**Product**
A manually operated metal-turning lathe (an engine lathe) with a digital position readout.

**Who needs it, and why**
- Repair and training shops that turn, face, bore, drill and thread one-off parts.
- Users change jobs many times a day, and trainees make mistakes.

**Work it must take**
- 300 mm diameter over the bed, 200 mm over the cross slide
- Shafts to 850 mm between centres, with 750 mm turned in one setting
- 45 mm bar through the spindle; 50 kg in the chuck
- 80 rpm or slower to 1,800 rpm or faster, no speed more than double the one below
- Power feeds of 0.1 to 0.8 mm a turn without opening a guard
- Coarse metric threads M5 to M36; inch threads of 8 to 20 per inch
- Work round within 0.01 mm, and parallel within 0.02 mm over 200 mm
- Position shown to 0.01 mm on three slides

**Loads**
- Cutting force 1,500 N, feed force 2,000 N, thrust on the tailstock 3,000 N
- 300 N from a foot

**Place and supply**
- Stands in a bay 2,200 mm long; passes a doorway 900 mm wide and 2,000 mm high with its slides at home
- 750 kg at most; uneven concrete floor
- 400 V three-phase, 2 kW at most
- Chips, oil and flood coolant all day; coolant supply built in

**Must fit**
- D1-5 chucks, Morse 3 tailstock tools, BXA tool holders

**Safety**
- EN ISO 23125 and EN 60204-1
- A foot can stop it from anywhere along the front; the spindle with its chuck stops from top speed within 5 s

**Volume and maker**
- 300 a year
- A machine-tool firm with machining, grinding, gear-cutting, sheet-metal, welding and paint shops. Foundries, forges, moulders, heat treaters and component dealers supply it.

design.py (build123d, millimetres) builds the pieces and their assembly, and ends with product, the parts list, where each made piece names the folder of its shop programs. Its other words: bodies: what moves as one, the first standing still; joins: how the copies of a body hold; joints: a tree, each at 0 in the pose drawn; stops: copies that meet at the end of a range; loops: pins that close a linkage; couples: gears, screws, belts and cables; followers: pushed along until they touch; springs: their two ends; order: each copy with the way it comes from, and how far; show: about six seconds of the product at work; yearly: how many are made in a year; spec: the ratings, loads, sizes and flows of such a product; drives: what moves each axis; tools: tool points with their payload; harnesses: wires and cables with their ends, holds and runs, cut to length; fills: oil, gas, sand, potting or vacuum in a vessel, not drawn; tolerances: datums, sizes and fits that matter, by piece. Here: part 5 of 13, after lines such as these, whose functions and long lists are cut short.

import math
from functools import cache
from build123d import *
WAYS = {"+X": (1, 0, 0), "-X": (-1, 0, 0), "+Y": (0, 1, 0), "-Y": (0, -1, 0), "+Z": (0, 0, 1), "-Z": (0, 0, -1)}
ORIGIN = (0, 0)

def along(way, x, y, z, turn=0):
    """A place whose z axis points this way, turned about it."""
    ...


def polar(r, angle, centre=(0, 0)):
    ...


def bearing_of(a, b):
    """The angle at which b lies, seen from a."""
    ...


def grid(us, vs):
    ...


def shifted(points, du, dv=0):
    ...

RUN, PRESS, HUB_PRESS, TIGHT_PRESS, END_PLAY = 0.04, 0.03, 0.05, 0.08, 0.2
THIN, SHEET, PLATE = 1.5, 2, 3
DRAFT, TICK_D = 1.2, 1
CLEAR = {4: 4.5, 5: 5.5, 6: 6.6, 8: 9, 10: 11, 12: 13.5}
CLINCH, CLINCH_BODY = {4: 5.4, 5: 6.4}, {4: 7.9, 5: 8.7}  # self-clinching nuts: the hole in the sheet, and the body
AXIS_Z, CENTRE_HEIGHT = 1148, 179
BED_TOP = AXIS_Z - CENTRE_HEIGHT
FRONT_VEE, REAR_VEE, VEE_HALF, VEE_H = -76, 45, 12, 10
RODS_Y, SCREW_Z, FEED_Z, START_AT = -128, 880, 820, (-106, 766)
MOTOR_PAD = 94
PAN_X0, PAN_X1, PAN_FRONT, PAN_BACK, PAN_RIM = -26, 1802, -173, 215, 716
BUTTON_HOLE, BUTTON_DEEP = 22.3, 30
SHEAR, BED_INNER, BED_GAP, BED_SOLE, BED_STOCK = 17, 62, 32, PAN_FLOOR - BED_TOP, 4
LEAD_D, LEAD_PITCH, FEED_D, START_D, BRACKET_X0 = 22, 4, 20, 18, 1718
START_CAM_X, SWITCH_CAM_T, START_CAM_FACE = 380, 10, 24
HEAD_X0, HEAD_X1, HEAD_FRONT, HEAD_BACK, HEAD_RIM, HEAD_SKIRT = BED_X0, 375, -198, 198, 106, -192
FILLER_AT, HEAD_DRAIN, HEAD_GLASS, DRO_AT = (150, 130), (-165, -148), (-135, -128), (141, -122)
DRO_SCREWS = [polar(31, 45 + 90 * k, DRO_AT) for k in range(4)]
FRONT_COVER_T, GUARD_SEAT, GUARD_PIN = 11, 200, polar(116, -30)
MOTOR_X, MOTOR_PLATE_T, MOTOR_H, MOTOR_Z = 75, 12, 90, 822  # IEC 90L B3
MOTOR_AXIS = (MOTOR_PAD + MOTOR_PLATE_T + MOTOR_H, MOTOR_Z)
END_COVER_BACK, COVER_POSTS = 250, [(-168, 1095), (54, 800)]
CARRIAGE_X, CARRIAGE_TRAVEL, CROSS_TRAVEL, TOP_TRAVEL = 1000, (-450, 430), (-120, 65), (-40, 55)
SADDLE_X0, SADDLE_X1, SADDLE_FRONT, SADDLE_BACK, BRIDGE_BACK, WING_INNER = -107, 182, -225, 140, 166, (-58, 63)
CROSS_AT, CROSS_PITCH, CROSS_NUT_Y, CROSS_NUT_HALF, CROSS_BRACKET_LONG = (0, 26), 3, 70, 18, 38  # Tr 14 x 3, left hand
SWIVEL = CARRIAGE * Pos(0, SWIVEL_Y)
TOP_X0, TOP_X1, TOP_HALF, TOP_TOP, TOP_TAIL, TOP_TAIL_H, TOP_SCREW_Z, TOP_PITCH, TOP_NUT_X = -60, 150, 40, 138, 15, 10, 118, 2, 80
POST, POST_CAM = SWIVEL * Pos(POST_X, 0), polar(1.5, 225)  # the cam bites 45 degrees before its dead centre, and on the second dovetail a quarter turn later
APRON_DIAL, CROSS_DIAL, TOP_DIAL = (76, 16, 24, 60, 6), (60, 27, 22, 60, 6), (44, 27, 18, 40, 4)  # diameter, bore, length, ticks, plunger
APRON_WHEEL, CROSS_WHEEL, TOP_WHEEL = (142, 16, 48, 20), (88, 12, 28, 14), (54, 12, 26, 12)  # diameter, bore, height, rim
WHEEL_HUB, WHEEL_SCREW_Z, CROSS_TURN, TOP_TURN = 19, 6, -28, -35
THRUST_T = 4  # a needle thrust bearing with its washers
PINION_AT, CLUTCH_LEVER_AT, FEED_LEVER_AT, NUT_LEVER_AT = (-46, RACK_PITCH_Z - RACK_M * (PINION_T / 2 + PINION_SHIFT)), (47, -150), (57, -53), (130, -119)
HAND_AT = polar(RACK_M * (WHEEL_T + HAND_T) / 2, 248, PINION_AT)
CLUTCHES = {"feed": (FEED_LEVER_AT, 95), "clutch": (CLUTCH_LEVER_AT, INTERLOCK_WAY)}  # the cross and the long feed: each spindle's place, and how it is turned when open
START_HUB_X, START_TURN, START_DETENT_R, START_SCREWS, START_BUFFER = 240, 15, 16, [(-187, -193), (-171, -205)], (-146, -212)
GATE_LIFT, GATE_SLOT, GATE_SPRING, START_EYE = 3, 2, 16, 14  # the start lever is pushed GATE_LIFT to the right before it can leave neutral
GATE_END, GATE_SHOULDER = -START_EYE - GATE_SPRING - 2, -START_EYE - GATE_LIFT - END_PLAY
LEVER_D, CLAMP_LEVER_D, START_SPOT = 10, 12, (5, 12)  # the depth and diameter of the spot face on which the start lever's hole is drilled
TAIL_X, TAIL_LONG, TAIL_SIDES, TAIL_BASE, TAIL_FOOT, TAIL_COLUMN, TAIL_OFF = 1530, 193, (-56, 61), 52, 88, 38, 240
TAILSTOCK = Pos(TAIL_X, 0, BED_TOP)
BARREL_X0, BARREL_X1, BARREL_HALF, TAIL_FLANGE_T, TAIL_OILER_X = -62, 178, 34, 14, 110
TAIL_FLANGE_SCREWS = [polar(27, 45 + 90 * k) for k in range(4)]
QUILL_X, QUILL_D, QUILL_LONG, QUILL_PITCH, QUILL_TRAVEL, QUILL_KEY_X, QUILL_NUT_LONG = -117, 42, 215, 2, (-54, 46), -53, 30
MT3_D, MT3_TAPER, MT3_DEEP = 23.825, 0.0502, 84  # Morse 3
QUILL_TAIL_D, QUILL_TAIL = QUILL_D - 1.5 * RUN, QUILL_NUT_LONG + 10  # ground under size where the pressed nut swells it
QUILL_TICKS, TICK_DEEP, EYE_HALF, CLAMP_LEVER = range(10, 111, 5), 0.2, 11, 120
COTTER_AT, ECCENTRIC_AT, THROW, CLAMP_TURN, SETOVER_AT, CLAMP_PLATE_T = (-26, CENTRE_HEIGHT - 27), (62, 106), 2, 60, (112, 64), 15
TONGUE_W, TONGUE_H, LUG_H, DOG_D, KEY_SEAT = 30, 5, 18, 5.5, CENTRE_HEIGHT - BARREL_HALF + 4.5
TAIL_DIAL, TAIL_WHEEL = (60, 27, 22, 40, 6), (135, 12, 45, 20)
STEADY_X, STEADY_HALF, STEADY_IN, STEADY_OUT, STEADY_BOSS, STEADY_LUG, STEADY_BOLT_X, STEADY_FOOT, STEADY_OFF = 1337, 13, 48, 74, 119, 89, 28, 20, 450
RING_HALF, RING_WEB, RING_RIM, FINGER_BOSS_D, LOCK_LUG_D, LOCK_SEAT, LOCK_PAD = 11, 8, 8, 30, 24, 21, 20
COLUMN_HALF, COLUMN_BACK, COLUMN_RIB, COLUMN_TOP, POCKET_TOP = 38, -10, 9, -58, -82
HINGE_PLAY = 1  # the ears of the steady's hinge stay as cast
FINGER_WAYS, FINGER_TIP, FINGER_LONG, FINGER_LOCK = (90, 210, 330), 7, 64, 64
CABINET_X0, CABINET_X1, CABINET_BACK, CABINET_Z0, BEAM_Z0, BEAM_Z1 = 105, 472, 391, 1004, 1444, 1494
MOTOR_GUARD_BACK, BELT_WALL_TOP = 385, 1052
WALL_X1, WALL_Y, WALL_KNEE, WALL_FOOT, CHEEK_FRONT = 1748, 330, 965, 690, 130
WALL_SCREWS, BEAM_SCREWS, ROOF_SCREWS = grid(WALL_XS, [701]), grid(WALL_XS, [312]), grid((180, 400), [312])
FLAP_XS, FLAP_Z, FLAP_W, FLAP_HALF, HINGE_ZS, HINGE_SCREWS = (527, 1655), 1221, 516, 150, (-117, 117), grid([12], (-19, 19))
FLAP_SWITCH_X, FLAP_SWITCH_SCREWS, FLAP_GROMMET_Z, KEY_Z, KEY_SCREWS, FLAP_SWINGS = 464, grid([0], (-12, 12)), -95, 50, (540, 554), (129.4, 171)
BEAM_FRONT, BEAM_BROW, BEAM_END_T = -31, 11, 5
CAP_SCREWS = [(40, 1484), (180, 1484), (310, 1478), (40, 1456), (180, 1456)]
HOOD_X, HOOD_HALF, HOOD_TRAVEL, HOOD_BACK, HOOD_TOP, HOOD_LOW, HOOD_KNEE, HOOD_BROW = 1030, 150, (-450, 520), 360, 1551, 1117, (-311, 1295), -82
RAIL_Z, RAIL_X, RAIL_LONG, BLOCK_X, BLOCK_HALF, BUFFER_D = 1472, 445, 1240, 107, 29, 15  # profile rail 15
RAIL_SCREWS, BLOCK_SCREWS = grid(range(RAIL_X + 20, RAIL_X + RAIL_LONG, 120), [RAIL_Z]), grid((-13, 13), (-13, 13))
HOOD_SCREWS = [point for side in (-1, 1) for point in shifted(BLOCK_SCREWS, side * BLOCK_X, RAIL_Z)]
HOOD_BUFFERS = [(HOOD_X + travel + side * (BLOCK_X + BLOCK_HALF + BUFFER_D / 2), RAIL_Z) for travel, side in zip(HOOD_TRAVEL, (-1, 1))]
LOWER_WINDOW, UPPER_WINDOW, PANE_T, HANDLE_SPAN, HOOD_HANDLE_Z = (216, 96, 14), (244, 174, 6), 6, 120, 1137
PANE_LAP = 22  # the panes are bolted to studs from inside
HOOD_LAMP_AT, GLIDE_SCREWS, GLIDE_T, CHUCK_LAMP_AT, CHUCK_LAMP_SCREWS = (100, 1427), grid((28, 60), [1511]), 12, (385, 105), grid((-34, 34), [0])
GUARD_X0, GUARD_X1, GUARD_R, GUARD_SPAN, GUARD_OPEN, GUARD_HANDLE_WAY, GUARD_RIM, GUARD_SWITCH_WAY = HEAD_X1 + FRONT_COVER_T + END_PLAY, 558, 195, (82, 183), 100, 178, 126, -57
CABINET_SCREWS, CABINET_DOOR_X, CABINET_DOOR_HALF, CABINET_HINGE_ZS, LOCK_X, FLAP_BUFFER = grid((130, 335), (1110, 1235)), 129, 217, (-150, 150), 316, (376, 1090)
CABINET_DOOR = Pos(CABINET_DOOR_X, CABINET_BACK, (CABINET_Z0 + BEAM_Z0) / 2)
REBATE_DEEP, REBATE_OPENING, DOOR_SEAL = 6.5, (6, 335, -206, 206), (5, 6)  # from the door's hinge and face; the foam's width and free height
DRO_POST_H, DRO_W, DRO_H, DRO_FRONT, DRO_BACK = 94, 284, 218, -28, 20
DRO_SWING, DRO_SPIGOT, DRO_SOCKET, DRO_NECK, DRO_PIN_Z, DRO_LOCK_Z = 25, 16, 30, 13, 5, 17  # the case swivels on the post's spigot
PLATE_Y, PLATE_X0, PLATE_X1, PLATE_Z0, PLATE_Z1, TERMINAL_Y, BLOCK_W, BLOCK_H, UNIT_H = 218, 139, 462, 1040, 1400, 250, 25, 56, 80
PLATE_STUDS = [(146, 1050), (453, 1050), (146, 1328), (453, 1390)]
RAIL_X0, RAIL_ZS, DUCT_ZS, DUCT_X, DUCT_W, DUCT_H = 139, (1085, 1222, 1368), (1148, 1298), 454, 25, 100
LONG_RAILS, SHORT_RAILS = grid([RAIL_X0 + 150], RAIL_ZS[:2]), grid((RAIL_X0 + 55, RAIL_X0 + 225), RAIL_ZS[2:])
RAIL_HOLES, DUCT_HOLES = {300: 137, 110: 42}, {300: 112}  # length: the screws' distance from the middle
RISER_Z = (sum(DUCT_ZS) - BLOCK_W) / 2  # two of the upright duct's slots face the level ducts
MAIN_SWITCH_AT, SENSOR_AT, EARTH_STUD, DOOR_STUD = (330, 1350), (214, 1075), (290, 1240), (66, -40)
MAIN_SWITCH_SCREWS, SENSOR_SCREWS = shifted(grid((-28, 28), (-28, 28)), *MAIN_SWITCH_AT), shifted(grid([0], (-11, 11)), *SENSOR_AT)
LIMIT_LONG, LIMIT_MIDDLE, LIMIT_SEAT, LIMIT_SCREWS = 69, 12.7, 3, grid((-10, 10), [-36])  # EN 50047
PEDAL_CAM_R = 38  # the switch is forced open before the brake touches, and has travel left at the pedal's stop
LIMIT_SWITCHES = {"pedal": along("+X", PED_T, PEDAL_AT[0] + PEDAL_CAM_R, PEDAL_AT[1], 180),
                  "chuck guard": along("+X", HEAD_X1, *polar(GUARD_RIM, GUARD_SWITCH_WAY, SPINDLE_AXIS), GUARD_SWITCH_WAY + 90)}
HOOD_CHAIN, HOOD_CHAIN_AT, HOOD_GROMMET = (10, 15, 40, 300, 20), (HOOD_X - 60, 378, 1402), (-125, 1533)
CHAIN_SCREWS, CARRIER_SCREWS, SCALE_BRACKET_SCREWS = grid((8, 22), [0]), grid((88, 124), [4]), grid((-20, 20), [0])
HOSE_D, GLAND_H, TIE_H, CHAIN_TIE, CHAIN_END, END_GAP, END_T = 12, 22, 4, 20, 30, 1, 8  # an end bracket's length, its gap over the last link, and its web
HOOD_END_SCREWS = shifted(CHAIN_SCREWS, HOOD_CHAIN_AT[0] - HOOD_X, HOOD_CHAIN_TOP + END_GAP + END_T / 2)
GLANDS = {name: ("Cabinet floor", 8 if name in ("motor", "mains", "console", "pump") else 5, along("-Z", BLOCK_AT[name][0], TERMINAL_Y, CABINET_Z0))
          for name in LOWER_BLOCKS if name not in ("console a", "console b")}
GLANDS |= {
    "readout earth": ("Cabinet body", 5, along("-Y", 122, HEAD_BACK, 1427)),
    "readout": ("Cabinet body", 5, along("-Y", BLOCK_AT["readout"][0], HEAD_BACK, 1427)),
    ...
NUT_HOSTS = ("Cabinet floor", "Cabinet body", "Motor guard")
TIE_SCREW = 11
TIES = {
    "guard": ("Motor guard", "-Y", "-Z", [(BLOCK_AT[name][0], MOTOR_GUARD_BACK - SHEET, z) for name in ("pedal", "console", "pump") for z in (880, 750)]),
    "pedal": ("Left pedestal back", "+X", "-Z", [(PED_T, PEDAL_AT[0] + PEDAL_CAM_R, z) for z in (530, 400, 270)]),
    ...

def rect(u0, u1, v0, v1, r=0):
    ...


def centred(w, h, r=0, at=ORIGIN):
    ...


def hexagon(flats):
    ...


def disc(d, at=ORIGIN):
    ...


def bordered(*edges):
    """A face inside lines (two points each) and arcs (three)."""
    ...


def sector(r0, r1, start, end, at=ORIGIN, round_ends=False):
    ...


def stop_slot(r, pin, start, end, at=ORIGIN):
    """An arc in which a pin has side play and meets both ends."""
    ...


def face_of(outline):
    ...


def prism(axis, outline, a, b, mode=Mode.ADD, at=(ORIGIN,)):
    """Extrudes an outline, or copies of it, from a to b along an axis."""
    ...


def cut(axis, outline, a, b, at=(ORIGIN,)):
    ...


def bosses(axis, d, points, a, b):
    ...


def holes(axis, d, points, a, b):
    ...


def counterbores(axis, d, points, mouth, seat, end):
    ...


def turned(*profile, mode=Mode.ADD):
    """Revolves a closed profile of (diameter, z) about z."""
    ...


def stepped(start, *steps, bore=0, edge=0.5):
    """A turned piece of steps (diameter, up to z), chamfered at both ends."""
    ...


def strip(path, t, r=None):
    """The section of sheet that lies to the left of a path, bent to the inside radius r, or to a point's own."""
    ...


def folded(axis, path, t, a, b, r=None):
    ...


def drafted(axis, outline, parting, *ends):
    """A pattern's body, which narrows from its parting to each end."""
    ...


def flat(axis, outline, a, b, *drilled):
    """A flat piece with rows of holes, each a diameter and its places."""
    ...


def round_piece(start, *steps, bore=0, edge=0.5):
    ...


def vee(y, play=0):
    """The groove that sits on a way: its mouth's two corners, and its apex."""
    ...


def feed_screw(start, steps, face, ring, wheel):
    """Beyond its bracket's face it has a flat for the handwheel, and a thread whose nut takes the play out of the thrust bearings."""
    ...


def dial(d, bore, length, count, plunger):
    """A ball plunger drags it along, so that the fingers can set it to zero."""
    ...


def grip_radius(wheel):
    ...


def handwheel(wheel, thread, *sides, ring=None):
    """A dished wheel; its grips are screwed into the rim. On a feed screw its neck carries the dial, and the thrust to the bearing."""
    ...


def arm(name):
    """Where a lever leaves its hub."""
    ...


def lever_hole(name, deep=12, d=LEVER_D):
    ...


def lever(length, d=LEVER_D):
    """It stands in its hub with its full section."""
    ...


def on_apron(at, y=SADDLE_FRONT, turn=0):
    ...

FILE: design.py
def make_start_bracket():
    """In neutral the spring draws the hub's pin into the hole in the floor of its arc; running, the ball holds the lever."""
    rod, x = (START_AT[0], START_AT[1] - BED_TOP), START_HUB_X
    with BuildPart() as piece:
        prism("Z", [(SADDLE_X1, -196), (x - 26, -196, 4), (x - 26, -160, 5), (x, -160, 4), (x, -82), (x - START_EYE, -82), (x - START_EYE, -136, 8), (SADDLE_X1, -136)], rod[1] - 19, rod[1] + 19)
        holes("X", 25, [rod], x - START_EYE, x)
        holes("X", CLEAR[6], START_SCREWS, SADDLE_X1, x)
        holes("X", 10, [START_BUFFER], x - START_EYE, x)
        holes("X", 2, [polar(START_DETENT_R, turn, rod) for turn in (-START_TURN, START_TURN)], x - 3, x)
        cut("X", stop_slot(START_DETENT_R, 4, 180 - START_TURN, 180 + START_TURN, rod), x - GATE_SLOT, x)
        for way in (0, 180):
            holes("X", 4.2, [polar(START_DETENT_R, way, rod)], x - GATE_SLOT - GATE_LIFT - 1, x)
    return piece.part


def make_start_hub():
    with BuildPart() as piece:
        stepped(GATE_END, (23 + HUB_PRESS, GATE_SHOULDER), (25 - RUN, 0), (42, 26), bore=START_D)
        holes("X", 6, [(0, 13)], 0, 21)
        holes("Z", 4, [(0, START_DETENT_R)], 0, 6)
        holes("Z", 4, [(0, -START_DETENT_R)], 0, 12)
        lever_hole("start", 18)
        lever_hole("start", *START_SPOT)
    return piece.part


def make_gate_collar():
    """The spring's seat, pressed on against the hub's shoulder; its tube ends the lever's sideways stroke."""
    return round_piece(GATE_END, (35, GATE_END + 2), (28, GATE_SHOULDER), bore=23, edge=0.3)


def make_gate_spring():
    return round_piece(0, (33, GATE_SPRING), bore=29, edge=0)


def lever_hubs():
    return {**{name: on_apron(at, turn=turn) for name, (at, turn) in CLUTCHES.items()}, "nut": on_apron(NUT_LEVER_AT),
            "start": along("+X", CARRIAGE_X + START_HUB_X, *START_AT, 90), "post": POST, "tail": TAILSTOCK * along("+Y", ECCENTRIC_AT[0], 0, ECCENTRIC_AT[1])}


def on_lever(name, length=0):
    return lever_hubs()[name] * arm(name) * Pos(0, 0, length)


def wheel_seats():
    """Each handwheel: where its dial sits, the dial, the wheel, and how the wheel is turned."""
    return {"apron": (on_apron(HAND_AT, SADDLE_FRONT - END_PLAY), APRON_DIAL, APRON_WHEEL, 0),
            "cross": (on_apron(CROSS_AT, SADDLE_FRONT - CROSS_BRACKET_LONG - END_PLAY), CROSS_DIAL, CROSS_WHEEL, CROSS_TURN),
            "top": (SWIVEL * along("+X", TOP_X1 + 12 + END_PLAY, 0, TOP_SCREW_Z), TOP_DIAL, TOP_WHEEL, TOP_TURN),
            "tail": (TAILSTOCK * along("+X", BARREL_X1 + TAIL_FLANGE_T + END_PLAY, 0, CENTRE_HEIGHT), TAIL_DIAL, TAIL_WHEEL, 0)}


def on_wheel(name, side=0):
    """The place of a handwheel, or of its grip on one side."""
    seat, ring, wheel, turn = wheel_seats()[name]
    return seat * Rot(0, 0, turn) * Pos(0, side * grip_radius(wheel), ring[2] + abs(side) * wheel[2])


# ---- Tailstock and steady

def make_tailstock_base():
    """Its tongue guides the body over the whole width; the set-over screws bear on the lug."""
    with BuildPart() as piece:
        prism("Z", rect(0, TAIL_LONG, *TAIL_SIDES, 6), 0, TAIL_BASE)
        prism("X", rect(*TAIL_SIDES, TAIL_BASE, TAIL_BASE + TONGUE_H), *[SETOVER_AT[0] + side * (TONGUE_W - RUN) / 2 for side in (-1, 1)])
        prism("Z", centred(TONGUE_W - RUN, 40, 0, (SETOVER_AT[0], 0)), TAIL_BASE, TAIL_BASE + LUG_H)
        cut("X", vee(REAR_VEE), 0, TAIL_LONG)
        cut("X", rect(-BED_GAP, TAIL_SIDES[1], 0, 1), 0, TAIL_LONG)
        cut("Z", centred(12.1, 32, 6.05, (ECCENTRIC_AT[0], 0)), 0, TAIL_BASE)
        holes("Z", 34, [(ECCENTRIC_AT[0], 0)], 25, TAIL_BASE)
    return piece.part


@cache
def tailstock_casting():
    """As cast, with stock on the sole and on the barrel's ends."""
    sole, low, top, x0, x1 = TAIL_BASE - 4, CENTRE_HEIGHT - BARREL_HALF + 4, CENTRE_HEIGHT + BARREL_HALF, BARREL_X0 - 4, BARREL_X1 + 4
    with BuildPart() as piece:
        drafted("Y", [(0, sole), (TAIL_LONG, sole), (TAIL_LONG, TAIL_FOOT, 12), (0, TAIL_FOOT, 12)], 0, *TAIL_SIDES)
        drafted("Y", [(7, TAIL_FOOT - 5), (BARREL_X1 - 3, TAIL_FOOT - 5), (BARREL_X1 - 3, low + 2, 3), (7, low + 2, 3)], 0, -TAIL_COLUMN, TAIL_COLUMN)
        drafted("Y", [(x0, low), (-44, low, 6), (-34, low - 12, 10), (12, low - 28), (12, low - 4), (x1, low - 4), (x1, top), (x0, top)], 0, -BARREL_HALF, BARREL_HALF)
        fillet(piece.edges().filter_by(lambda e: e.length > 200 and e.center().Z > top - 2 and abs(e.center().Y) > 30), 10)
    return piece.part


def make_tailstock_body():
    axis = (0, CENTRE_HEIGHT)
    with BuildPart() as piece:
        add(tailstock_casting())
        for box in (rect(-80, 200, 0, TAIL_BASE), rect(-80, BARREL_X0, 0, 220), rect(BARREL_X1, 200, TAIL_FOOT + 20, 220)):
            cut("Y", box, -70, 70)
        cut("Z", centred(TONGUE_W, 140, 0, (SETOVER_AT[0], 0)), TAIL_BASE, TAIL_BASE + TONGUE_H + 0.5)
        cut("Z", centred(TONGUE_W, 72, 8, (SETOVER_AT[0], 0)), TAIL_BASE, TAIL_BASE + LUG_H + 1)
        cut("Z", centred(46, 2 * (EYE_HALF + END_PLAY), 10.5, (ECCENTRIC_AT[0], 0)), TAIL_BASE, ECCENTRIC_AT[1] + 22)
        holes("X", QUILL_D, [axis], BARREL_X0, BARREL_X1)
        holes("X", 5, shifted(TAIL_FLANGE_SCREWS, *axis), BARREL_X1 - 16, BARREL_X1)
        for d, at, a, b in ((20, COTTER_AT, -40, -2), (CLEAR[8], COTTER_AT, -2, 40), (20, ECCENTRIC_AT, -40, -30), (14, ECCENTRIC_AT, -30, 0), (22, ECCENTRIC_AT, 0, 40), (6, SETOVER_AT, -70, 70)):
            holes("Y", d, [at], a, b)
        holes("Z", 8, [(QUILL_KEY_X, 0)], TAIL_FOOT, CENTRE_HEIGHT)
        holes("Z", 16, [(QUILL_KEY_X, 0)], TAIL_FOOT, KEY_SEAT)
        holes("Z", 6, [(TAIL_OILER_X, 0)], CENTRE_HEIGHT, 220)
    return piece.part


def make_quill():
    r, key = (QUILL_D - RUN / 2) / 2, QUILL_KEY_X - QUILL_X
    with BuildPart() as piece:
        stepped(0, (2 * r, QUILL_LONG - QUILL_TAIL), (QUILL_TAIL_D, QUILL_LONG), bore=19, edge=1)
        turned((0, 0), (MT3_D, 0), (MT3_D - MT3_TAPER * MT3_DEEP, MT3_DEEP), (0, MT3_DEEP), mode=Mode.SUBTRACT)
        holes("Z", 26, [ORIGIN], QUILL_LONG - QUILL_NUT_LONG, QUILL_LONG)
        cut("X", centred(DOG_D + 0.1, QUILL_TRAVEL[1] - QUILL_TRAVEL[0] + DOG_D, DOG_D / 2 + 0.05, (0, key - sum(QUILL_TRAVEL) / 2)), r - 3, QUILL_D)
        cut("X", rect(-6, 6, 0, QUILL_TICKS[-1] + 4), -QUILL_D, TICK_DEEP - r)
        cut("X", centred(12, TICK_D), -QUILL_D, 2 * TICK_DEEP - r, grid([0], QUILL_TICKS))
    return piece.part


def make_quill_nut():
    return round_piece(0, (26 + TIGHT_PRESS, QUILL_NUT_LONG), bore=16)


def make_quill_screw():
    with BuildPart() as piece:
        feed_screw(6, [(16, 158), (13.4, 162), (26, BARREL_X1 - THRUST_T)], BARREL_X1 + TAIL_FLANGE_T, TAIL_DIAL, TAIL_WHEEL)
    return piece.part


def make_dog_screw():
    with BuildPart() as piece:
        stepped(-20, (DOG_D, -16), (8, 0), edge=0.3)
        cut("Z", hexagon(4), -5, 0)
    return piece.part


def make_tailstock_flange():
    with BuildPart() as piece:
        stepped(0, (66, TAIL_FLANGE_T), bore=TAIL_WHEEL[1])
        counterbores("Z", 5, TAIL_FLANGE_SCREWS, TAIL_FLANGE_T, 8, 0)
    return piece.part


def make_tailstock_dial():
    return dial(*TAIL_DIAL)


def make_tailstock_handwheel():
    return handwheel(TAIL_WHEEL, 8, -1, ring=TAIL_DIAL)


def make_quill_cotter():
    """The lever draws its 30 degree cone under the quill."""
    reach = lambda d: (CENTRE_HEIGHT - COTTER_AT[1] - d / 2) * math.sqrt(3) - QUILL_D
    with BuildPart() as piece:
        turned((8, -BARREL_HALF - 2), (20 - RUN, -BARREL_HALF - 2), (20 - RUN, reach(20 - RUN)), (12, reach(12)), (8, reach(12)))
    return piece.part


def make_quill_lever():
    with BuildPart() as piece:
        stepped(-60, (8, 0), (16, 8), (21, 28))
        prism("Y", [(0, 16), (78, 38, 3), (76, 46, 3), (0, 27)], -5, 5)
    return piece.part


def make_clamp_eccentric():
    with BuildPart() as piece:
        stepped(-30 - END_PLAY, (14 - RUN, -EYE_HALF), (12, EYE_HALF), (22 - RUN, TAIL_COLUMN + 1), (26, 66))
        bosses("Z", 18 + RUN, [(0, -THROW)], -EYE_HALF, EYE_HALF)
        holes("Z", 6, [ORIGIN], -31, -12.5)
        lever_hole("tail", d=CLAMP_LEVER_D)
    return piece.part

def make_clamp_lever():
    return lever(CLAMP_LEVER, CLAMP_LEVER_D)


def make_clamp_bolt():
    eye = ECCENTRIC_AT[1] + THROW
    with BuildPart() as piece:
        stepped(-48, (12, eye))
        prism("Z", centred(34, 2 * EYE_HALF - 0.1, 6), eye - 18, eye + 18)
        cut("Y", centred(24, 18.1, 6, (0, eye)), -EYE_HALF, EYE_HALF)
    return piece.part


def make_clamp_plate():
    return flat("Z", centred(50, 100, 5), -CLAMP_PLATE_T, 0, (12, [ORIGIN]), (6.2, [(0, -20)]))


def steady_ring(side, stock):
    """Half of the ring: a web between an inner and an outer rim."""
    lean = math.tan(math.radians(2 * DRAFT))
    half = [(STEADY_IN + RING_HALF * lean, RING_HALF, 3), (STEADY_IN + RING_RIM - 1, RING_HALF, 2), (STEADY_IN + RING_RIM + 2, RING_WEB, 2),
            (STEADY_OUT - RING_RIM - 2, RING_WEB, 2), (STEADY_OUT - RING_RIM + 1, RING_HALF, 2), (STEADY_OUT - RING_HALF * lean, RING_HALF, 5)]
    section = [(STEADY_IN, 0, 0), *half, (STEADY_OUT, 0, 0), *[(r, -x, edge) for r, x, edge in half[::-1]]]
    with BuildPart() as ring:
        with BuildSketch(Plane.XZ) as sketch:
            add(face_of([(x, -side * r, edge) for r, x, edge in section]))
        revolve(sketch.sketch, Axis.X)
        cut("Y", [(x, -side * z) for x, z in ((-20, stock - 20 * lean), (0, stock), (20, stock - 20 * lean), (20, 100), (-20, 100))], -100, 100)
    return ring.part


def steady_column(sole):
    """A channel that is open toward the tailstock; its two ribs flare into the foot."""
    foot, inner = STEADY_FOOT - CENTRE_HEIGHT, COLUMN_HALF - COLUMN_RIB
    with BuildPart() as pocket:
        drafted("X", rect(-inner, inner, sole - 20, POCKET_TOP, 12), 45, 0.5)
    with BuildPart() as column:
        drafted("X", rect(-COLUMN_HALF, COLUMN_HALF, foot - 8, COLUMN_TOP, 4), 0, COLUMN_BACK, 40)
        add(pocket.part, mode=Mode.SUBTRACT)
        cut("Y", [(12, 0), (12, POCKET_TOP, 40), (16, foot + 13, 20), (30, foot - 2), (60, foot - 2), (60, 0)], -50, 50)
        drafted("X", rect(*TAIL_SIDES, sole, foot + 2, 3), 0, -STEADY_HALF, 50)
    return column.part


def cast_boss(d, a, b):
    """A round boss that lies in the parting; its ends are coned for draft."""
    with BuildPart() as boss:
        turned((0, a), (d, a + 0.6, 2), (d, b - 0.6, 3), (0, b))
    return boss.part


def steady_casting(side, stock):
    """The upper (1) or lower (-1) half of the ring, with its finger bosses, the lug for the lock and the hinge's ear."""
    ear, up = STEADY_LUG + 13, lambda points: [(y, side * z, *r) for y, z, *r in points]
    ways, lug_top = (FINGER_WAYS[:1], LOCK_SEAT + 2) if side > 0 else (FINGER_WAYS[1:], 18)
    with BuildPart() as piece:
        add(steady_ring(side, stock))
        for way in ways:
            add(finger_place(way) * cast_boss(FINGER_BOSS_D, STEADY_IN - 4, STEADY_BOSS))
            drafted("X", disc(14, polar(FINGER_LOCK, way)), 0, LOCK_PAD)
        add(along("+Z" if side > 0 else "-Z", 0, -STEADY_LUG, 0) * cast_boss(LOCK_LUG_D, -stock, lug_top))
        drafted("X", up(rect(-STEADY_LUG, 7 - STEADY_OUT, 0.5 - stock, 15)), 0, -7, 7)
        drafted("X", up([(58, 36), (ear, 18, 15), (ear, -13, 12), (STEADY_LUG - 13, -13, 12), (STEADY_LUG - 13, 3, 2), (58, 3)]), 0, side * STEADY_HALF)
        if side < 0:
            add(steady_column(-CENTRE_HEIGHT - stock))
    return piece.part


def finger_place(way, r=0):
    return Rot(way - 90, 0, 0) * Pos(0, 0, r)


def steady_half(side, ways):
    add(steady_casting(side, 3))
    cut("X", rect(-120, STEADY_OUT + 0.5, 0, -2.9 * side - 0.2 * side), -20, 20)
    with BuildPart(mode=Mode.PRIVATE) as bore:
        turned((0, 10), (16, 10), (16, STEADY_BOSS - 12), (8, STEADY_BOSS - 9.6), (8, STEADY_BOSS + 1), (0, STEADY_BOSS + 1))
    for way in ways:
        add(finger_place(way) * bore.part, mode=Mode.SUBTRACT)
    holes("X", 6, [polar(FINGER_LOCK, way) for way in ways], 0, LOCK_PAD)


def make_steady_base():
    seat = STEADY_FOOT - CENTRE_HEIGHT
    with BuildPart() as piece:
        steady_half(-1, FINGER_WAYS[1:])
        for section in (rect(-70, 70, -10, 0), vee(REAR_VEE)):
            cut("X", shifted(section, 0, -CENTRE_HEIGHT), -20, 60)
        holes("Z", CLEAR[12], [(STEADY_BOLT_X, 0)], -CENTRE_HEIGHT, seat)
        holes("Z", 24, [(STEADY_BOLT_X, 0)], seat, seat + 5)
        holes("Z", 6, [(STEADY_BOLT_X, -20)], -CENTRE_HEIGHT, seat + 5)
        holes("Z", 8, [(0, -STEADY_LUG)], -20, 0)
        holes("X", 6, [(STEADY_LUG, 0)], -STEADY_HALF, 0)
    return piece.part


def make_steady_top():
    with BuildPart() as piece:
        steady_half(1, FINGER_WAYS[:1])
        holes("Z", CLEAR[8], [(0, -STEADY_LUG)], 0, LOCK_SEAT)
        holes("Z", 18, [(0, -STEADY_LUG)], LOCK_SEAT, LOCK_SEAT + 3)
        holes("X", 8.05, [(STEADY_LUG, 0)], 0, STEADY_HALF)
        holes("X", 14, [(STEADY_LUG, 0)], 6 - HINGE_PLAY, STEADY_HALF)
    return piece.part


def make_steady_finger():
    with BuildPart() as piece:
        turned((0, 0), (6, 0), (16 - RUN, 8), (16 - RUN, FINGER_LONG - 1), (14, FINGER_LONG), (0, FINGER_LONG))
    return piece.part


def make_thumb_screw(length=50):
    with BuildPart() as piece:
        stepped(-length, (8, 0), (16, 6), (30, 18), edge=1)
        holes("Z", 6, [polar(16, 45 * k) for k in range(8)], 6, 18)
    return piece.part


# ---- Guards, cabinet and readout

def flap_places():
    """From each flap's hinge; the right one is the left one upside down."""
    return [Pos(FLAP_XS[0], WALL_Y, FLAP_Z), Pos(FLAP_XS[1], WALL_Y, FLAP_Z) * Rot(0, 180, 0)]


def at_flaps(points):
    """Points that count from a flap's hinge towards its free edge, and up from its middle."""
    return [(x + side * u, FLAP_Z + v) for x, side in zip(FLAP_XS, (1, -1)) for u, v in points]


def leaf_screws(levels, side):
    return [(side * u, z + v) for z in levels for u, v in HINGE_SCREWS]


def wall_path():
    return [(PAN_BACK + SHEET, WALL_FOOT), (PAN_BACK + SHEET, PAN_RIM + 6), (WALL_Y, WALL_KNEE), (WALL_Y, BEAM_Z0), (WALL_Y - 32, BEAM_Z0)]


def make_splash_wall():
    with BuildPart() as piece:
        folded("X", wall_path(), SHEET, CABINET_X1, WALL_X1)
        cut("Y", centred(FLAP_W + 3, 2 * FLAP_HALF + 2, 2), WALL_Y - SHEET, WALL_Y, at_flaps([(FLAP_W / 2 + 1, 0)]))
        holes("Y", CLEAR[5], WALL_SCREWS, PAN_BACK, PAN_BACK + SHEET)
        holes("Z", CLEAR[5], BEAM_SCREWS, BEAM_Z0 - SHEET, BEAM_Z0)
        holes("Y", CLINCH[5], at_flaps(leaf_screws(HINGE_ZS, -1)), WALL_Y - SHEET, WALL_Y)
        holes("Y", CLINCH[4], at_flaps(grid(KEY_SCREWS, [KEY_Z])), WALL_Y - SHEET, WALL_Y)
    return piece.part


def make_right_cheek():
    with BuildPart() as piece:
        folded("Z", [(-18, CHEEK_FRONT), (SHEET, CHEEK_FRONT), (SHEET, WALL_Y)], SHEET, PAN_RIM + 1, BEAM_Z0)
        cut("X", [*wall_path()[:3], (WALL_Y, WALL_FOOT)], 0, SHEET)
    return piece.part


def make_motor_guard():
    """Its left wall shuts the end cover's open side; the motor's neck stands in the slot."""
    front, left = MOTOR_PAD + MOTOR_PLATE_T + 2, (HEAD_X0, HEAD_X0 + SHEET)
    with BuildPart() as piece:
        folded("Z", [(CABINET_X1, PAN_BACK), (CABINET_X1, MOTOR_GUARD_BACK), (HEAD_X0, MOTOR_GUARD_BACK), (HEAD_X0, HEAD_BACK + 2)], SHEET, PAN_RIM + 1, CABINET_Z0)
        prism("X", [(front, PAN_RIM + 1, 4), (END_COVER_BACK, PAN_RIM + 1), (END_COVER_BACK, CABINET_Z0), (END_COVER_BACK - 20, BELT_WALL_TOP, 4), (HEAD_BACK + 2, BELT_WALL_TOP, 4),
                    (HEAD_BACK + 2, BED_TOP - 2, 2), (front, BED_TOP - 2, 4)], *left)
        cut("X", rect(0, MOTOR_AXIS[0] + 39, MOTOR_Z - 46, MOTOR_Z + 46, 36), *left)
        gland_holes("Motor guard")
    return piece.part


def flap(side):
    return flat("Y", rect(1, FLAP_W, -FLAP_HALF, FLAP_HALF, 2), -SHEET, 0, (CLINCH[5], leaf_screws(HINGE_ZS, 1)), (CLINCH[4], shifted(FLAP_SWITCH_SCREWS, FLAP_SWITCH_X)),
                (12, [(FLAP_SWITCH_X, side * FLAP_GROMMET_Z)]))


def make_left_flap():
    return flap(1)


def make_right_flap():
    return flap(-1)


def make_flap_frame():
    with BuildPart() as piece:
        prism("Y", rect(-7, FLAP_W + 8, -FLAP_HALF - 6, FLAP_HALF + 6, 2), -2 * SHEET, -SHEET)
        cut("Y", rect(7, FLAP_W - 10, 9 - FLAP_HALF, FLAP_HALF - 9, 2), -2 * SHEET, -SHEET)
    return piece.part


def hinge_leaf(side):
    with BuildPart() as piece:
        prism("Z", rect(side * 4.2, side * 20, 0, 2), -30, 30)
        for a, b in [(-10, 10)] if side > 0 else [(-30, -10.1), (10.1, 30)]:
            bosses("Z", 8, [(0, 4)], a, b)
            prism("Z", rect(0, side * 5, 0, 2), a, b)
        prism("Z", disc(4.05 if side > 0 else 4, (0, 4)), -30, 30, Mode.SUBTRACT if side > 0 else Mode.ADD)
        holes("Y", CLEAR[5], leaf_screws([0], side), 0, 2)
    return piece.part


def make_door_switch():
    with BuildPart() as piece:
        prism("Y", rect(-15, 15, -26, 62, 3), -30, 0)
        cut("Y", centred(3, 14, 0, (0, KEY_Z)), -30, -8)
        counterbores("Y", 4, FLAP_SWITCH_SCREWS, -30, -15, 0)
        holes("Z", 16, [(0, -15)], -26, -17)
    return piece.part


def make_switch_key():
    x = FLAP_SWITCH_X + 1
    with BuildPart() as piece:
        folded("Z", [(KEY_SCREWS[1] + 7, -SHEET), (KEY_SCREWS[0] - 11, -SHEET), (KEY_SCREWS[0] - 11, -38), (x, -38), (x, -16)], SHEET, -6, 6)
        holes("Y", CLEAR[4], grid(KEY_SCREWS, [0]), -2 * SHEET, 0)
    return piece.part


def beam_section(inside=0):
    return [(WALL_Y - inside, BEAM_Z0 + inside), (WALL_Y - inside, BEAM_Z1 - inside, 4 - inside), (BEAM_BROW + inside / 2, BEAM_Z1 - inside, 4 - inside),
            (BEAM_FRONT + 2.2 * inside, BEAM_Z0 + inside)]


def make_beam_cover():
    with BuildPart() as piece:
        folded("X", [point[:2] for point in beam_section()], SHEET, CABINET_X0 + SHEET, WALL_X1)
        holes("Y", CLINCH[4], RAIL_SCREWS, WALL_Y - SHEET, WALL_Y)
        holes("Y", CLINCH[5], HOOD_BUFFERS, WALL_Y - SHEET, WALL_Y)
    return piece.part


def make_beam_floor():
    return flat("Z", rect(CABINET_X0 + SHEET, WALL_X1, BEAM_FRONT + 2.2 * SHEET, WALL_Y - SHEET), BEAM_Z0, BEAM_Z0 + SHEET,
                (CLINCH[5], BEAM_SCREWS + ROOF_SCREWS + shifted(CHUCK_LAMP_SCREWS, *CHUCK_LAMP_AT)))


def make_beam_end():
    return flat("X", beam_section(SHEET), 0, BEAM_END_T, (5, CAP_SCREWS))


def make_beam_cap():
    return flat("X", beam_section(), 0, SHEET, (CLEAR[5], CAP_SCREWS))


def rail_section(play=0):
    side = [(0, 7.5 + play), (7, 7.5 + play), (9, 5.5 + play), (11, 7.5 + play), (15 + play, 7.5 + play)]
    return side + [(y, -z) for y, z in side[::-1]]


def make_hood_rail():
    with BuildPart() as piece:
        prism("X", rail_section(), RAIL_X, RAIL_X + RAIL_LONG)
        counterbores("Y", 4, shifted(RAIL_SCREWS, 0, -RAIL_Z), 15, 9.5, 0)
    return piece.part


def make_rail_block():
    with BuildPart() as piece:
        prism("X", rect(4.5, 28, -17, 17, 1), -BLOCK_HALF, BLOCK_HALF)
        cut("X", rail_section(RUN), -BLOCK_HALF, BLOCK_HALF)
        holes("Y", 4, BLOCK_SCREWS, 20, 28)
    return piece.part


def make_rubber_buffer():
    return round_piece(-8, (5, 0), (BUFFER_D, 20))


def hood_path():
    return [(HOOD_BACK, BEAM_Z0 + 4), (HOOD_BACK, HOOD_TOP), (HOOD_BROW, HOOD_TOP), HOOD_KNEE, (HOOD_KNEE[0], HOOD_LOW)]


def hood_windows():
    """The middles of the two windows, on the outside."""
    slope = bearing_of(HOOD_KNEE, (HOOD_BROW, HOOD_TOP))
    return along("-Y", 0, HOOD_KNEE[0], 1220), Location((0, *polar(142, slope, HOOD_KNEE)), (slope, 0, 0))


def make_hood_skin():
    with BuildPart() as piece:
        folded("X", hood_path(), SHEET, SHEET - HOOD_HALF, HOOD_HALF - SHEET)
        for place, window in zip(hood_windows(), (LOWER_WINDOW, UPPER_WINDOW)):
            with BuildSketch(place):
                RectangleRounded(*window)
            extrude(amount=-SHEET, mode=Mode.SUBTRACT)
        holes("Y", CLEAR[6], grid((-HANDLE_SPAN / 2, HANDLE_SPAN / 2), [HOOD_HANDLE_Z]), HOOD_KNEE[0], HOOD_KNEE[0] + SHEET)
        holes("Y", CLEAR[4], HOOD_SCREWS + HOOD_END_SCREWS, HOOD_BACK - SHEET, HOOD_BACK)
        holes("Y", 12, [HOOD_GROMMET], HOOD_BACK - SHEET, HOOD_BACK)
    return piece.part


def make_hood_side():
    """Its arm reaches under the beam and carries the lamp."""
    over, under, (front, knee) = BEAM_Z1 + 9, BEAM_Z0 - 4, HOOD_KNEE
    outline = [(HOOD_BACK, over), *[(*point, 4) for point in hood_path()[1:4]], (front, HOOD_LOW), (front + 32, HOOD_LOW, 3), (front + 32, knee - 10, 5), (-155, 1414, 5),
               (124, 1414, 3), (124, under, 3), (BEAM_FRONT - 14, under, 2), (BEAM_BROW - 4, over, 3)]
    return flat("X", outline, 0, SHEET, (CLEAR[5], [HOOD_LAMP_AT, *GLIDE_SCREWS]))


def make_hood_glide():
    return flat("X", rect(16, 72, BEAM_Z1 + 0.1, BEAM_Z1 + 26, 3), 0, GLIDE_T, (5, GLIDE_SCREWS))


def pane_studs(w, h, _):
    return grid((-w / 2, 0, w / 2), (-h / 2 - 10, h / 2 + 10))


def pane(w, h, r):
    return flat("Z", centred(w + 2 * PANE_LAP, h + 2 * PANE_LAP, r + 6), -SHEET - PANE_T, -SHEET, (11.5, pane_studs(w, h, r)))


def make_lower_pane():
    return pane(*LOWER_WINDOW)


def make_upper_pane():
    return pane(*UPPER_WINDOW)


def make_bridge_handle():
    a, b = HANDLE_SPAN / 2 + 11, HANDLE_SPAN / 2 - 11
    with BuildPart() as piece:
        prism("Y", [(-a, 0), (-b, 0), (-b, 24, 8), (b, 24, 8), (b, 0), (a, 0), (a, 34, 16), (-a, 34, 16)], -10, 10)
        holes("Z", 6, grid((-HANDLE_SPAN / 2, HANDLE_SPAN / 2), [0]), 0, 16)
    return piece.part


def make_hood_lamp():
    half = HOOD_HALF - SHEET
    with BuildPart() as piece:
        prism("X", centred(36, 24, 8), -half, half)
        for side in (-1, 1):
            holes("X", 5, [ORIGIN], side * (half - 10), side * half)
    return piece.part


def make_chuck_lamp():
    with BuildPart() as piece:
        prism("Z", centred(82, 30, 8), -3, 0)
        turned((0, 0), (52, 0), (52, -24, 4), (44, -24), (44, -22), (0, -22))
        holes("Z", CLEAR[5], CHUCK_LAMP_SCREWS, -3, 0)
    return piece.part


def guard_handle_place():
    return Rot(0, 0, GUARD_HANDLE_WAY) * Pos(GUARD_R, 0, 478) * Rot(0, 90, 0)


def make_chuck_guard():
    with BuildPart() as piece:
        prism("Z", sector(GUARD_R - SHEET, GUARD_R, *GUARD_SPAN), GUARD_X0 + PLATE, GUARD_X1)
        with Locations(*[guard_handle_place() * Pos(side * HANDLE_SPAN / 2, 0) for side in (-1, 1)]):
            Hole(CLEAR[6] / 2, 5)
    return piece.part


def make_chuck_guard_plate():
    """It turns on the front cover; as it opens, its rim presses the interlock switch in."""
    (start, end), cam, ramp = GUARD_SPAN, GUARD_RIM + 5, GUARD_SWITCH_WAY + 363
    arc = lambda r, a, b: [polar(r, t) for t in (a, (a + b) / 2, b)]
    arcs = [arc(GUARD_R, start, end), arc(GUARD_RIM, end + 20, ramp), arc(cam, ramp + 5, start + 340)]
    with BuildPart() as piece:
        prism("Z", bordered(*[edge for this, then in zip(arcs, arcs[1:] + arcs[:1]) for edge in (this, (this[2], then[0]))]), 0, PLATE)
        holes("Z", GUARD_SEAT + 0.3, [ORIGIN], 0, PLATE)
        way = bearing_of(ORIGIN, GUARD_PIN)
        cut("Z", stop_slot(math.hypot(*GUARD_PIN), 6, way, way + GUARD_OPEN), 0, PLATE)
    return piece.part


def make_cabinet_body():
    middle = CABINET_DOOR.position.Z
    with BuildPart() as piece:
        folded("Z", [(CABINET_DOOR_X - 0.5, CABINET_BACK), (CABINET_X0, CABINET_BACK), (CABINET_X0, HEAD_BACK), (CABINET_X1, HEAD_BACK), (CABINET_X1, CABINET_BACK)], SHEET,
               CABINET_Z0 + SHEET, BEAM_Z0 - SHEET)
        holes("Y", CLEAR[8], CABINET_SCREWS, HEAD_BACK, HEAD_BACK + SHEET)
        holes("Y", CLINCH[5], shifted(leaf_screws(CABINET_HINGE_ZS, -1), CABINET_DOOR_X, middle), CABINET_BACK - SHEET, CABINET_BACK)
        cut("X", centred(46, 46, 1, MAIN_SWITCH_AT), CABINET_X0, CABINET_X0 + SHEET)
        holes("X", CLINCH[5], [FLAP_BUFFER], CABINET_X1 - SHEET, CABINET_X1)
        holes("X", CLINCH[4], MAIN_SWITCH_SCREWS + SENSOR_SCREWS, CABINET_X0, CABINET_X0 + SHEET)
        gland_holes("Cabinet body")
    return piece.part


def cabinet_plan():
    return rect(CABINET_X0, CABINET_X1, HEAD_BACK, CABINET_BACK, 4)


def make_cabinet_roof():
    return flat("Z", cabinet_plan(), BEAM_Z0 - SHEET, BEAM_Z0, (CLEAR[5], ROOF_SCREWS))


def make_cabinet_floor():
    with BuildPart() as piece:
        prism("Z", cabinet_plan(), CABINET_Z0, CABINET_Z0 + SHEET)
        gland_holes("Cabinet floor")
    return piece.part


def make_cabinet_door():
    return flat("Y", rect(1, CABINET_X1 - SHEET - 1 - CABINET_DOOR_X, -CABINET_DOOR_HALF, CABINET_DOOR_HALF, 2), -SHEET, 0, (CLINCH[5], leaf_screws(CABINET_HINGE_ZS, 1)),
                (BUTTON_HOLE, [(LOCK_X, 0)]))


def make_door_stop():
    """A frame all round the opening: it carries the seal, and the lock's tongue turns in behind it."""
    half = (BEAM_Z0 - CABINET_Z0) / 2 - SHEET
    with BuildPart() as piece:
        prism("Y", rect(CABINET_X0 + SHEET - CABINET_DOOR_X, CABINET_X1 - SHEET - CABINET_DOOR_X, -half, half), -SHEET, 0)
        cut("Y", rect(*REBATE_OPENING, 4), -SHEET, 0)
    return piece.part


def make_door_seal():
    """The shut door squeezes it by a quarter."""
    (x0, x1, z0, z1), (wide, high) = REBATE_OPENING, DOOR_SEAL
    with BuildPart() as piece:
        prism("Y", rect(x0 - wide, x1 + wide, z0 - wide, z1 + wide, 4 + wide), 0, high)
        cut("Y", rect(*REBATE_OPENING, 4), 0, high)
    return piece.part


def make_cabinet_lock():
    return round_piece(-16, (22, 0), (28, 5), bore=12.1)


def make_cabinet_lock_barrel():
    with BuildPart() as piece:
        stepped(-16.2, (12, 5.1), (18, 7))
        prism("Z", centred(8, 8), -19.2, 12)
        holes("Z", 5, [ORIGIN], -20, -9)
    return piece.part


def make_cabinet_lock_tongue():
    """Its bevelled edges draw the door onto the seal."""
    face = -REBATE_DEEP - SHEET
    with BuildPart() as piece:
        folded("Y", [(23.5, face), (12, face), (12, -16.2), (-9, -16.2)], 3, -8, 8, 1)
        cut("Z", centred(8, 8), -20, -16)
        for side in (-1, 1):
            cut("X", [(side * 2, face), (side * 8, face), (side * 8, face - 2)], 12, 23.5)
    return piece.part


def make_readout_post():
    """The readout's clamp screw bears in the spigot's neck, and a cross pin ends its swing."""
    neck = DRO_POST_H + DRO_LOCK_Z
    with BuildPart() as piece:
        stepped(0, (84, 8), (44, 61), (20, DRO_POST_H), (DRO_SPIGOT - RUN, neck - 3.2), (DRO_NECK, neck + 3.2), (DRO_SPIGOT - RUN, DRO_POST_H + DRO_SOCKET - 1), edge=1)
        holes("Z", CLEAR[6], shifted(DRO_SCREWS, -DRO_AT[0], -DRO_AT[1]), 0, 8)
        holes("X", 4, [(0, DRO_POST_H + DRO_PIN_Z)], -DRO_SPIGOT, DRO_SPIGOT)
    return piece.part


def make_readout_case():
    with BuildPart() as piece:
        prism("Y", rect(-DRO_W / 2, DRO_W / 2, 0, DRO_H, 8), DRO_FRONT, DRO_BACK)
        fillet(piece.faces().sort_by(Axis.Y)[0].edges(), 4)
        cut("Y", rect(-124, 124, 19, DRO_H - 14, 3), DRO_FRONT, DRO_FRONT + 3)
        holes("Z", DRO_SPIGOT, [ORIGIN], 0, DRO_SOCKET)
        holes("Y", 6, [(0, DRO_LOCK_Z)], 0, DRO_BACK)
        (x, y), waist = polar(2, DRO_SWING + 90, polar(16, DRO_SWING)), 2 / math.cos(math.radians(DRO_SWING))
        cut("Z", [(side * u, side * v) for side in (1, -1) for u, v in ((x, -y), (17, 0), (x, y), (0, waist))], 0, DRO_PIN_Z + 3)
    return piece.part


def make_readout_screen():
    return flat("Y", rect(-108, 72, 99, 190, 2), DRO_FRONT + 1, DRO_FRONT + 2)


def make_readout_panel():
    y = DRO_FRONT + 2
    with BuildPart() as piece:
        prism("Y", rect(-124, 124, 19, DRO_H - 14, 3), y, y + 1)
        prism("Y", [(-118, 25), (110, 25), (110, 192), (80, 192), (80, 84), (-118, 84)], y - 0.3, y)
        prism("Y", centred(13, 10, 2), y - 2, y, at=[*grid((-108, -82, -66, -50, -28, 2, 18, 34, 60), range(33, 80, 14)), *grid([95], (38, 60, 74, *range(106, 190, 19)))])
    return piece.part


# ---- Electrics and coolant line

def gland_holes(host, origin=(0, 0, 0), deep=14):
    for piece, d, place in GLANDS.values():
        if piece == host:
            with Locations(Pos(*origin).inverse() * place):
                Cylinder(gland_thread(d) / 2 + 0.1 * (host in NUT_HOSTS), 2 * (SHEET if host in NUT_HOSTS else deep), mode=Mode.SUBTRACT)


def gland_thread(d):
    return 16 if d < 10 else 20


def tie_places(name):
    _, way, run, points = TIES[name]
    return [Plane(point, WAYS[run], WAYS[way]).location for point in points]


def tie_holes(host, origin):
    with Locations(*[Pos(*origin).inverse() * place * Pos(-TIE_SCREW, 0) for name in TIES if TIES[name][0] == host for place in tie_places(name)]):
        Cylinder(2, 24, mode=Mode.SUBTRACT)


def limit_screws(name):
    return [tuple((LIMIT_SWITCHES[name] * Pos(*at)).position)[1:] for at in LIMIT_SCREWS]


def make_cable_gland(d):
    size = gland_thread(d)
    with BuildPart() as piece:
        turned((d + 2, 8 - size), (size, 8 - size), (size, 8), (size + 3, 8), (size + 3, GLAND_H, 3), (d, GLAND_H), (d, 12), (d + 2, 12))
        prism("Z", hexagon(size + 4), 0, 4)
        holes("Z", d + 2, [ORIGIN], 0, 4)
    return piece.part


def make_gland_nut():
    return flat("Z", hexagon(20), 0, 4, (16, [ORIGIN]))


def make_grommet():
    return round_piece(-SHEET - 2, (14, -SHEET), (12, 0), (16, 2), bore=8)


def make_tie_mount():
    with BuildPart() as piece:
        folded("Y", [(-15, 0), (-6, 0), (-4, TIE_H - 1), (4, TIE_H - 1), (6, 0), (15, 0)], 1, -4, 4, 0.5)
        holes("Z", CLEAR[4], [(-TIE_SCREW, 0)], 0, 1)
    return piece.part


def make_earth_lock_washer():
    return round_piece(0, (11, 1), bore=6.4, edge=0)


def make_weld_stud():
    return round_piece(0, (11, 1), (6, 25), edge=0)


def either_side(points, half, upright=False):
    return [(x + side * (not upright), z + side * upright) for x, z in points for side in (-half, half)]


def panel_screws():
    """Those of the rails, and those of the ducts."""
    return (either_side(LONG_RAILS, RAIL_HOLES[300]) + either_side(SHORT_RAILS, RAIL_HOLES[110]),
            either_side(grid([LONG_RAILS[0][0]], DUCT_ZS), DUCT_HOLES[300]) + either_side([(DUCT_X, RISER_Z)], DUCT_HOLES[300], True))


def make_mounting_plate():
    x, _, z = GLANDS["chuck lamp"][2].position
    with BuildPart() as piece:
        add(flat("Y", rect(PLATE_X0, PLATE_X1, PLATE_Z0, PLATE_Z1, 3), PLATE_Y - SHEET, PLATE_Y, (CLEAR[6], PLATE_STUDS), (CLINCH[5], sum(panel_screws(), []))))
        cut("Y", rect(x - 16, x + 16, z - 16, PLATE_Z1 + 20, 8), PLATE_Y - SHEET, PLATE_Y)
    return piece.part


def din_rail(length):
    with BuildPart() as piece:
        folded("X", [(7.5, -17.5), (7.5, -12.5), (1, -12.5), (1, 12.5), (7.5, 12.5), (7.5, 17.5)], 1, -length / 2, length / 2, 0.5)  # EN 60715
        holes("Y", CLEAR[5], either_side([ORIGIN], RAIL_HOLES[length]), 0, 1)
    return piece.part


def din_unit(width, depth, height=UNIT_H):
    """Its two catches snap behind the rail's flanges."""
    half = [(7.5, 17.6), (6.5, 17.6), (6.5, 17), (4.5, 17.8), (4.5, height / 2), (0.75 * depth, height / 2), (0.75 * depth, height / 4), (depth, height / 4)]
    return flat("X", half + [(y, -z) for y, z in half[::-1]], 0.1 - width / 2, width / 2 - 0.1)


def wiring_duct(length):
    with BuildPart() as piece:
        prism("X", rect(-DUCT_W / 2, DUCT_W / 2, 0, DUCT_H), -length / 2, length / 2)
        cut("X", rect(THIN - DUCT_W / 2, DUCT_W / 2 - THIN, THIN, DUCT_H), -length / 2, length / 2)
        cut("X", centred(1, 2), -length / 2, length / 2, grid((-DUCT_W / 2, DUCT_W / 2), [DUCT_H - 3]))
        count = round(length / BLOCK_W)
        cut("Y", rect(-10, 10, 12, DUCT_H), -DUCT_W, DUCT_W, [((k - (count - 1) / 2) * BLOCK_W, 0) for k in range(count)])
        holes("Z", CLEAR[5], either_side([ORIGIN], DUCT_HOLES[length]), 0, THIN)
    return piece.part


def duct_lid(length):
    half = [(DUCT_W / 2 + y, DUCT_H + z) for y, z in ((0, 0), (0, -2), (-0.4, -2), (0, -4), (1, -4), (1, 1.2))]
    return flat("X", half + [(-y, z) for y, z in half[::-1]], -length / 2, length / 2)


def make_main_switch():
    with BuildPart() as piece:
        prism("Z", centred(45.6, 45.6, 2), -52, 0)
        prism("Z", centred(66, 66, 4), 0, 4)
        bosses("Z", 50, [ORIGIN], 4, 16)
        prism("Z", centred(12, 52, 4), 16, 34)
        holes("Z", CLEAR[4], shifted(MAIN_SWITCH_SCREWS, -MAIN_SWITCH_AT[0], -MAIN_SWITCH_AT[1]), 0, 4)
    return piece.part


def make_limit_switch():
    with BuildPart() as piece:
        prism("Z", [(-15.5, -LIMIT_LONG, 2), (15.5, -LIMIT_LONG, 2), (15.5, -26), (10, -14), (-10, -14), (-15.5, -26)], 0, 26)
        holes("Y", 8.1, [(0, LIMIT_MIDDLE)], -32, -14)
        holes("Y", 16, [(0, LIMIT_MIDDLE)], -LIMIT_LONG, 9 - LIMIT_LONG)
        counterbores("Z", 4, LIMIT_SCREWS, 26, LIMIT_SEAT, 0)
    return piece.part


def make_limit_switch_plunger():
    with BuildPart() as piece:
        bosses("Y", 8, [(0, LIMIT_MIDDLE)], -24, 0)
        fillet(piece.edges().filter_by(GeomType.CIRCLE).sort_by(Axis.Y)[-1], 3.8)
    return piece.part


def make_pedal_cam():
    with BuildPart() as piece:
        prism("Z", [(-20, -18, 16), (PEDAL_CAM_R + 10, -14, 5), (PEDAL_CAM_R + 10, 0, 2), (19, 0, 2), (12, 18, 10), (-20, 18, 16)], 0, SWITCH_CAM_T)
        holes("Z", 20, [ORIGIN], 0, SWITCH_CAM_T)
        holes("X", 6, [(0, SWITCH_CAM_T / 2)], -20, 0)
    return piece.part


def make_safety_sensor():
    with BuildPart() as piece:
        prism("X", centred(16, 36, 2, SENSOR_AT), -13, 0)
        counterbores("X", 4, SENSOR_SCREWS, -13, -8, 0)
    return piece.part


def drag_chain(high, wide, r, run, pitch):
    """From the mouth of its fixed end, with the bend towards x."""
    middle = r + high / 2 + 2.5
    band = lambda t: strip([(0, middle - r - t / 2), (run + r + t / 2, middle - r - t / 2), (run + r + t / 2, middle + r + t / 2), (0, middle + r + t / 2)], t, r - t / 2)
    with BuildPart() as piece:
        prism("Y", band(high + 5), -wide / 2 - 5.5, wide / 2 + 5.5)
        cut("Y", band(high), -wide / 2, wide / 2)
        cut("Z", centred(pitch / 2, wide), 0, 2 * middle, grid(range(CHAIN_END + pitch // 2, run, pitch), [0]))
        cut("Z", rect(0, CHAIN_END, -wide / 2, wide / 2), 2.5, 2 * middle)
        holes("Z", CLEAR[4], CHAIN_SCREWS, 0, 2.5)
    return piece.part
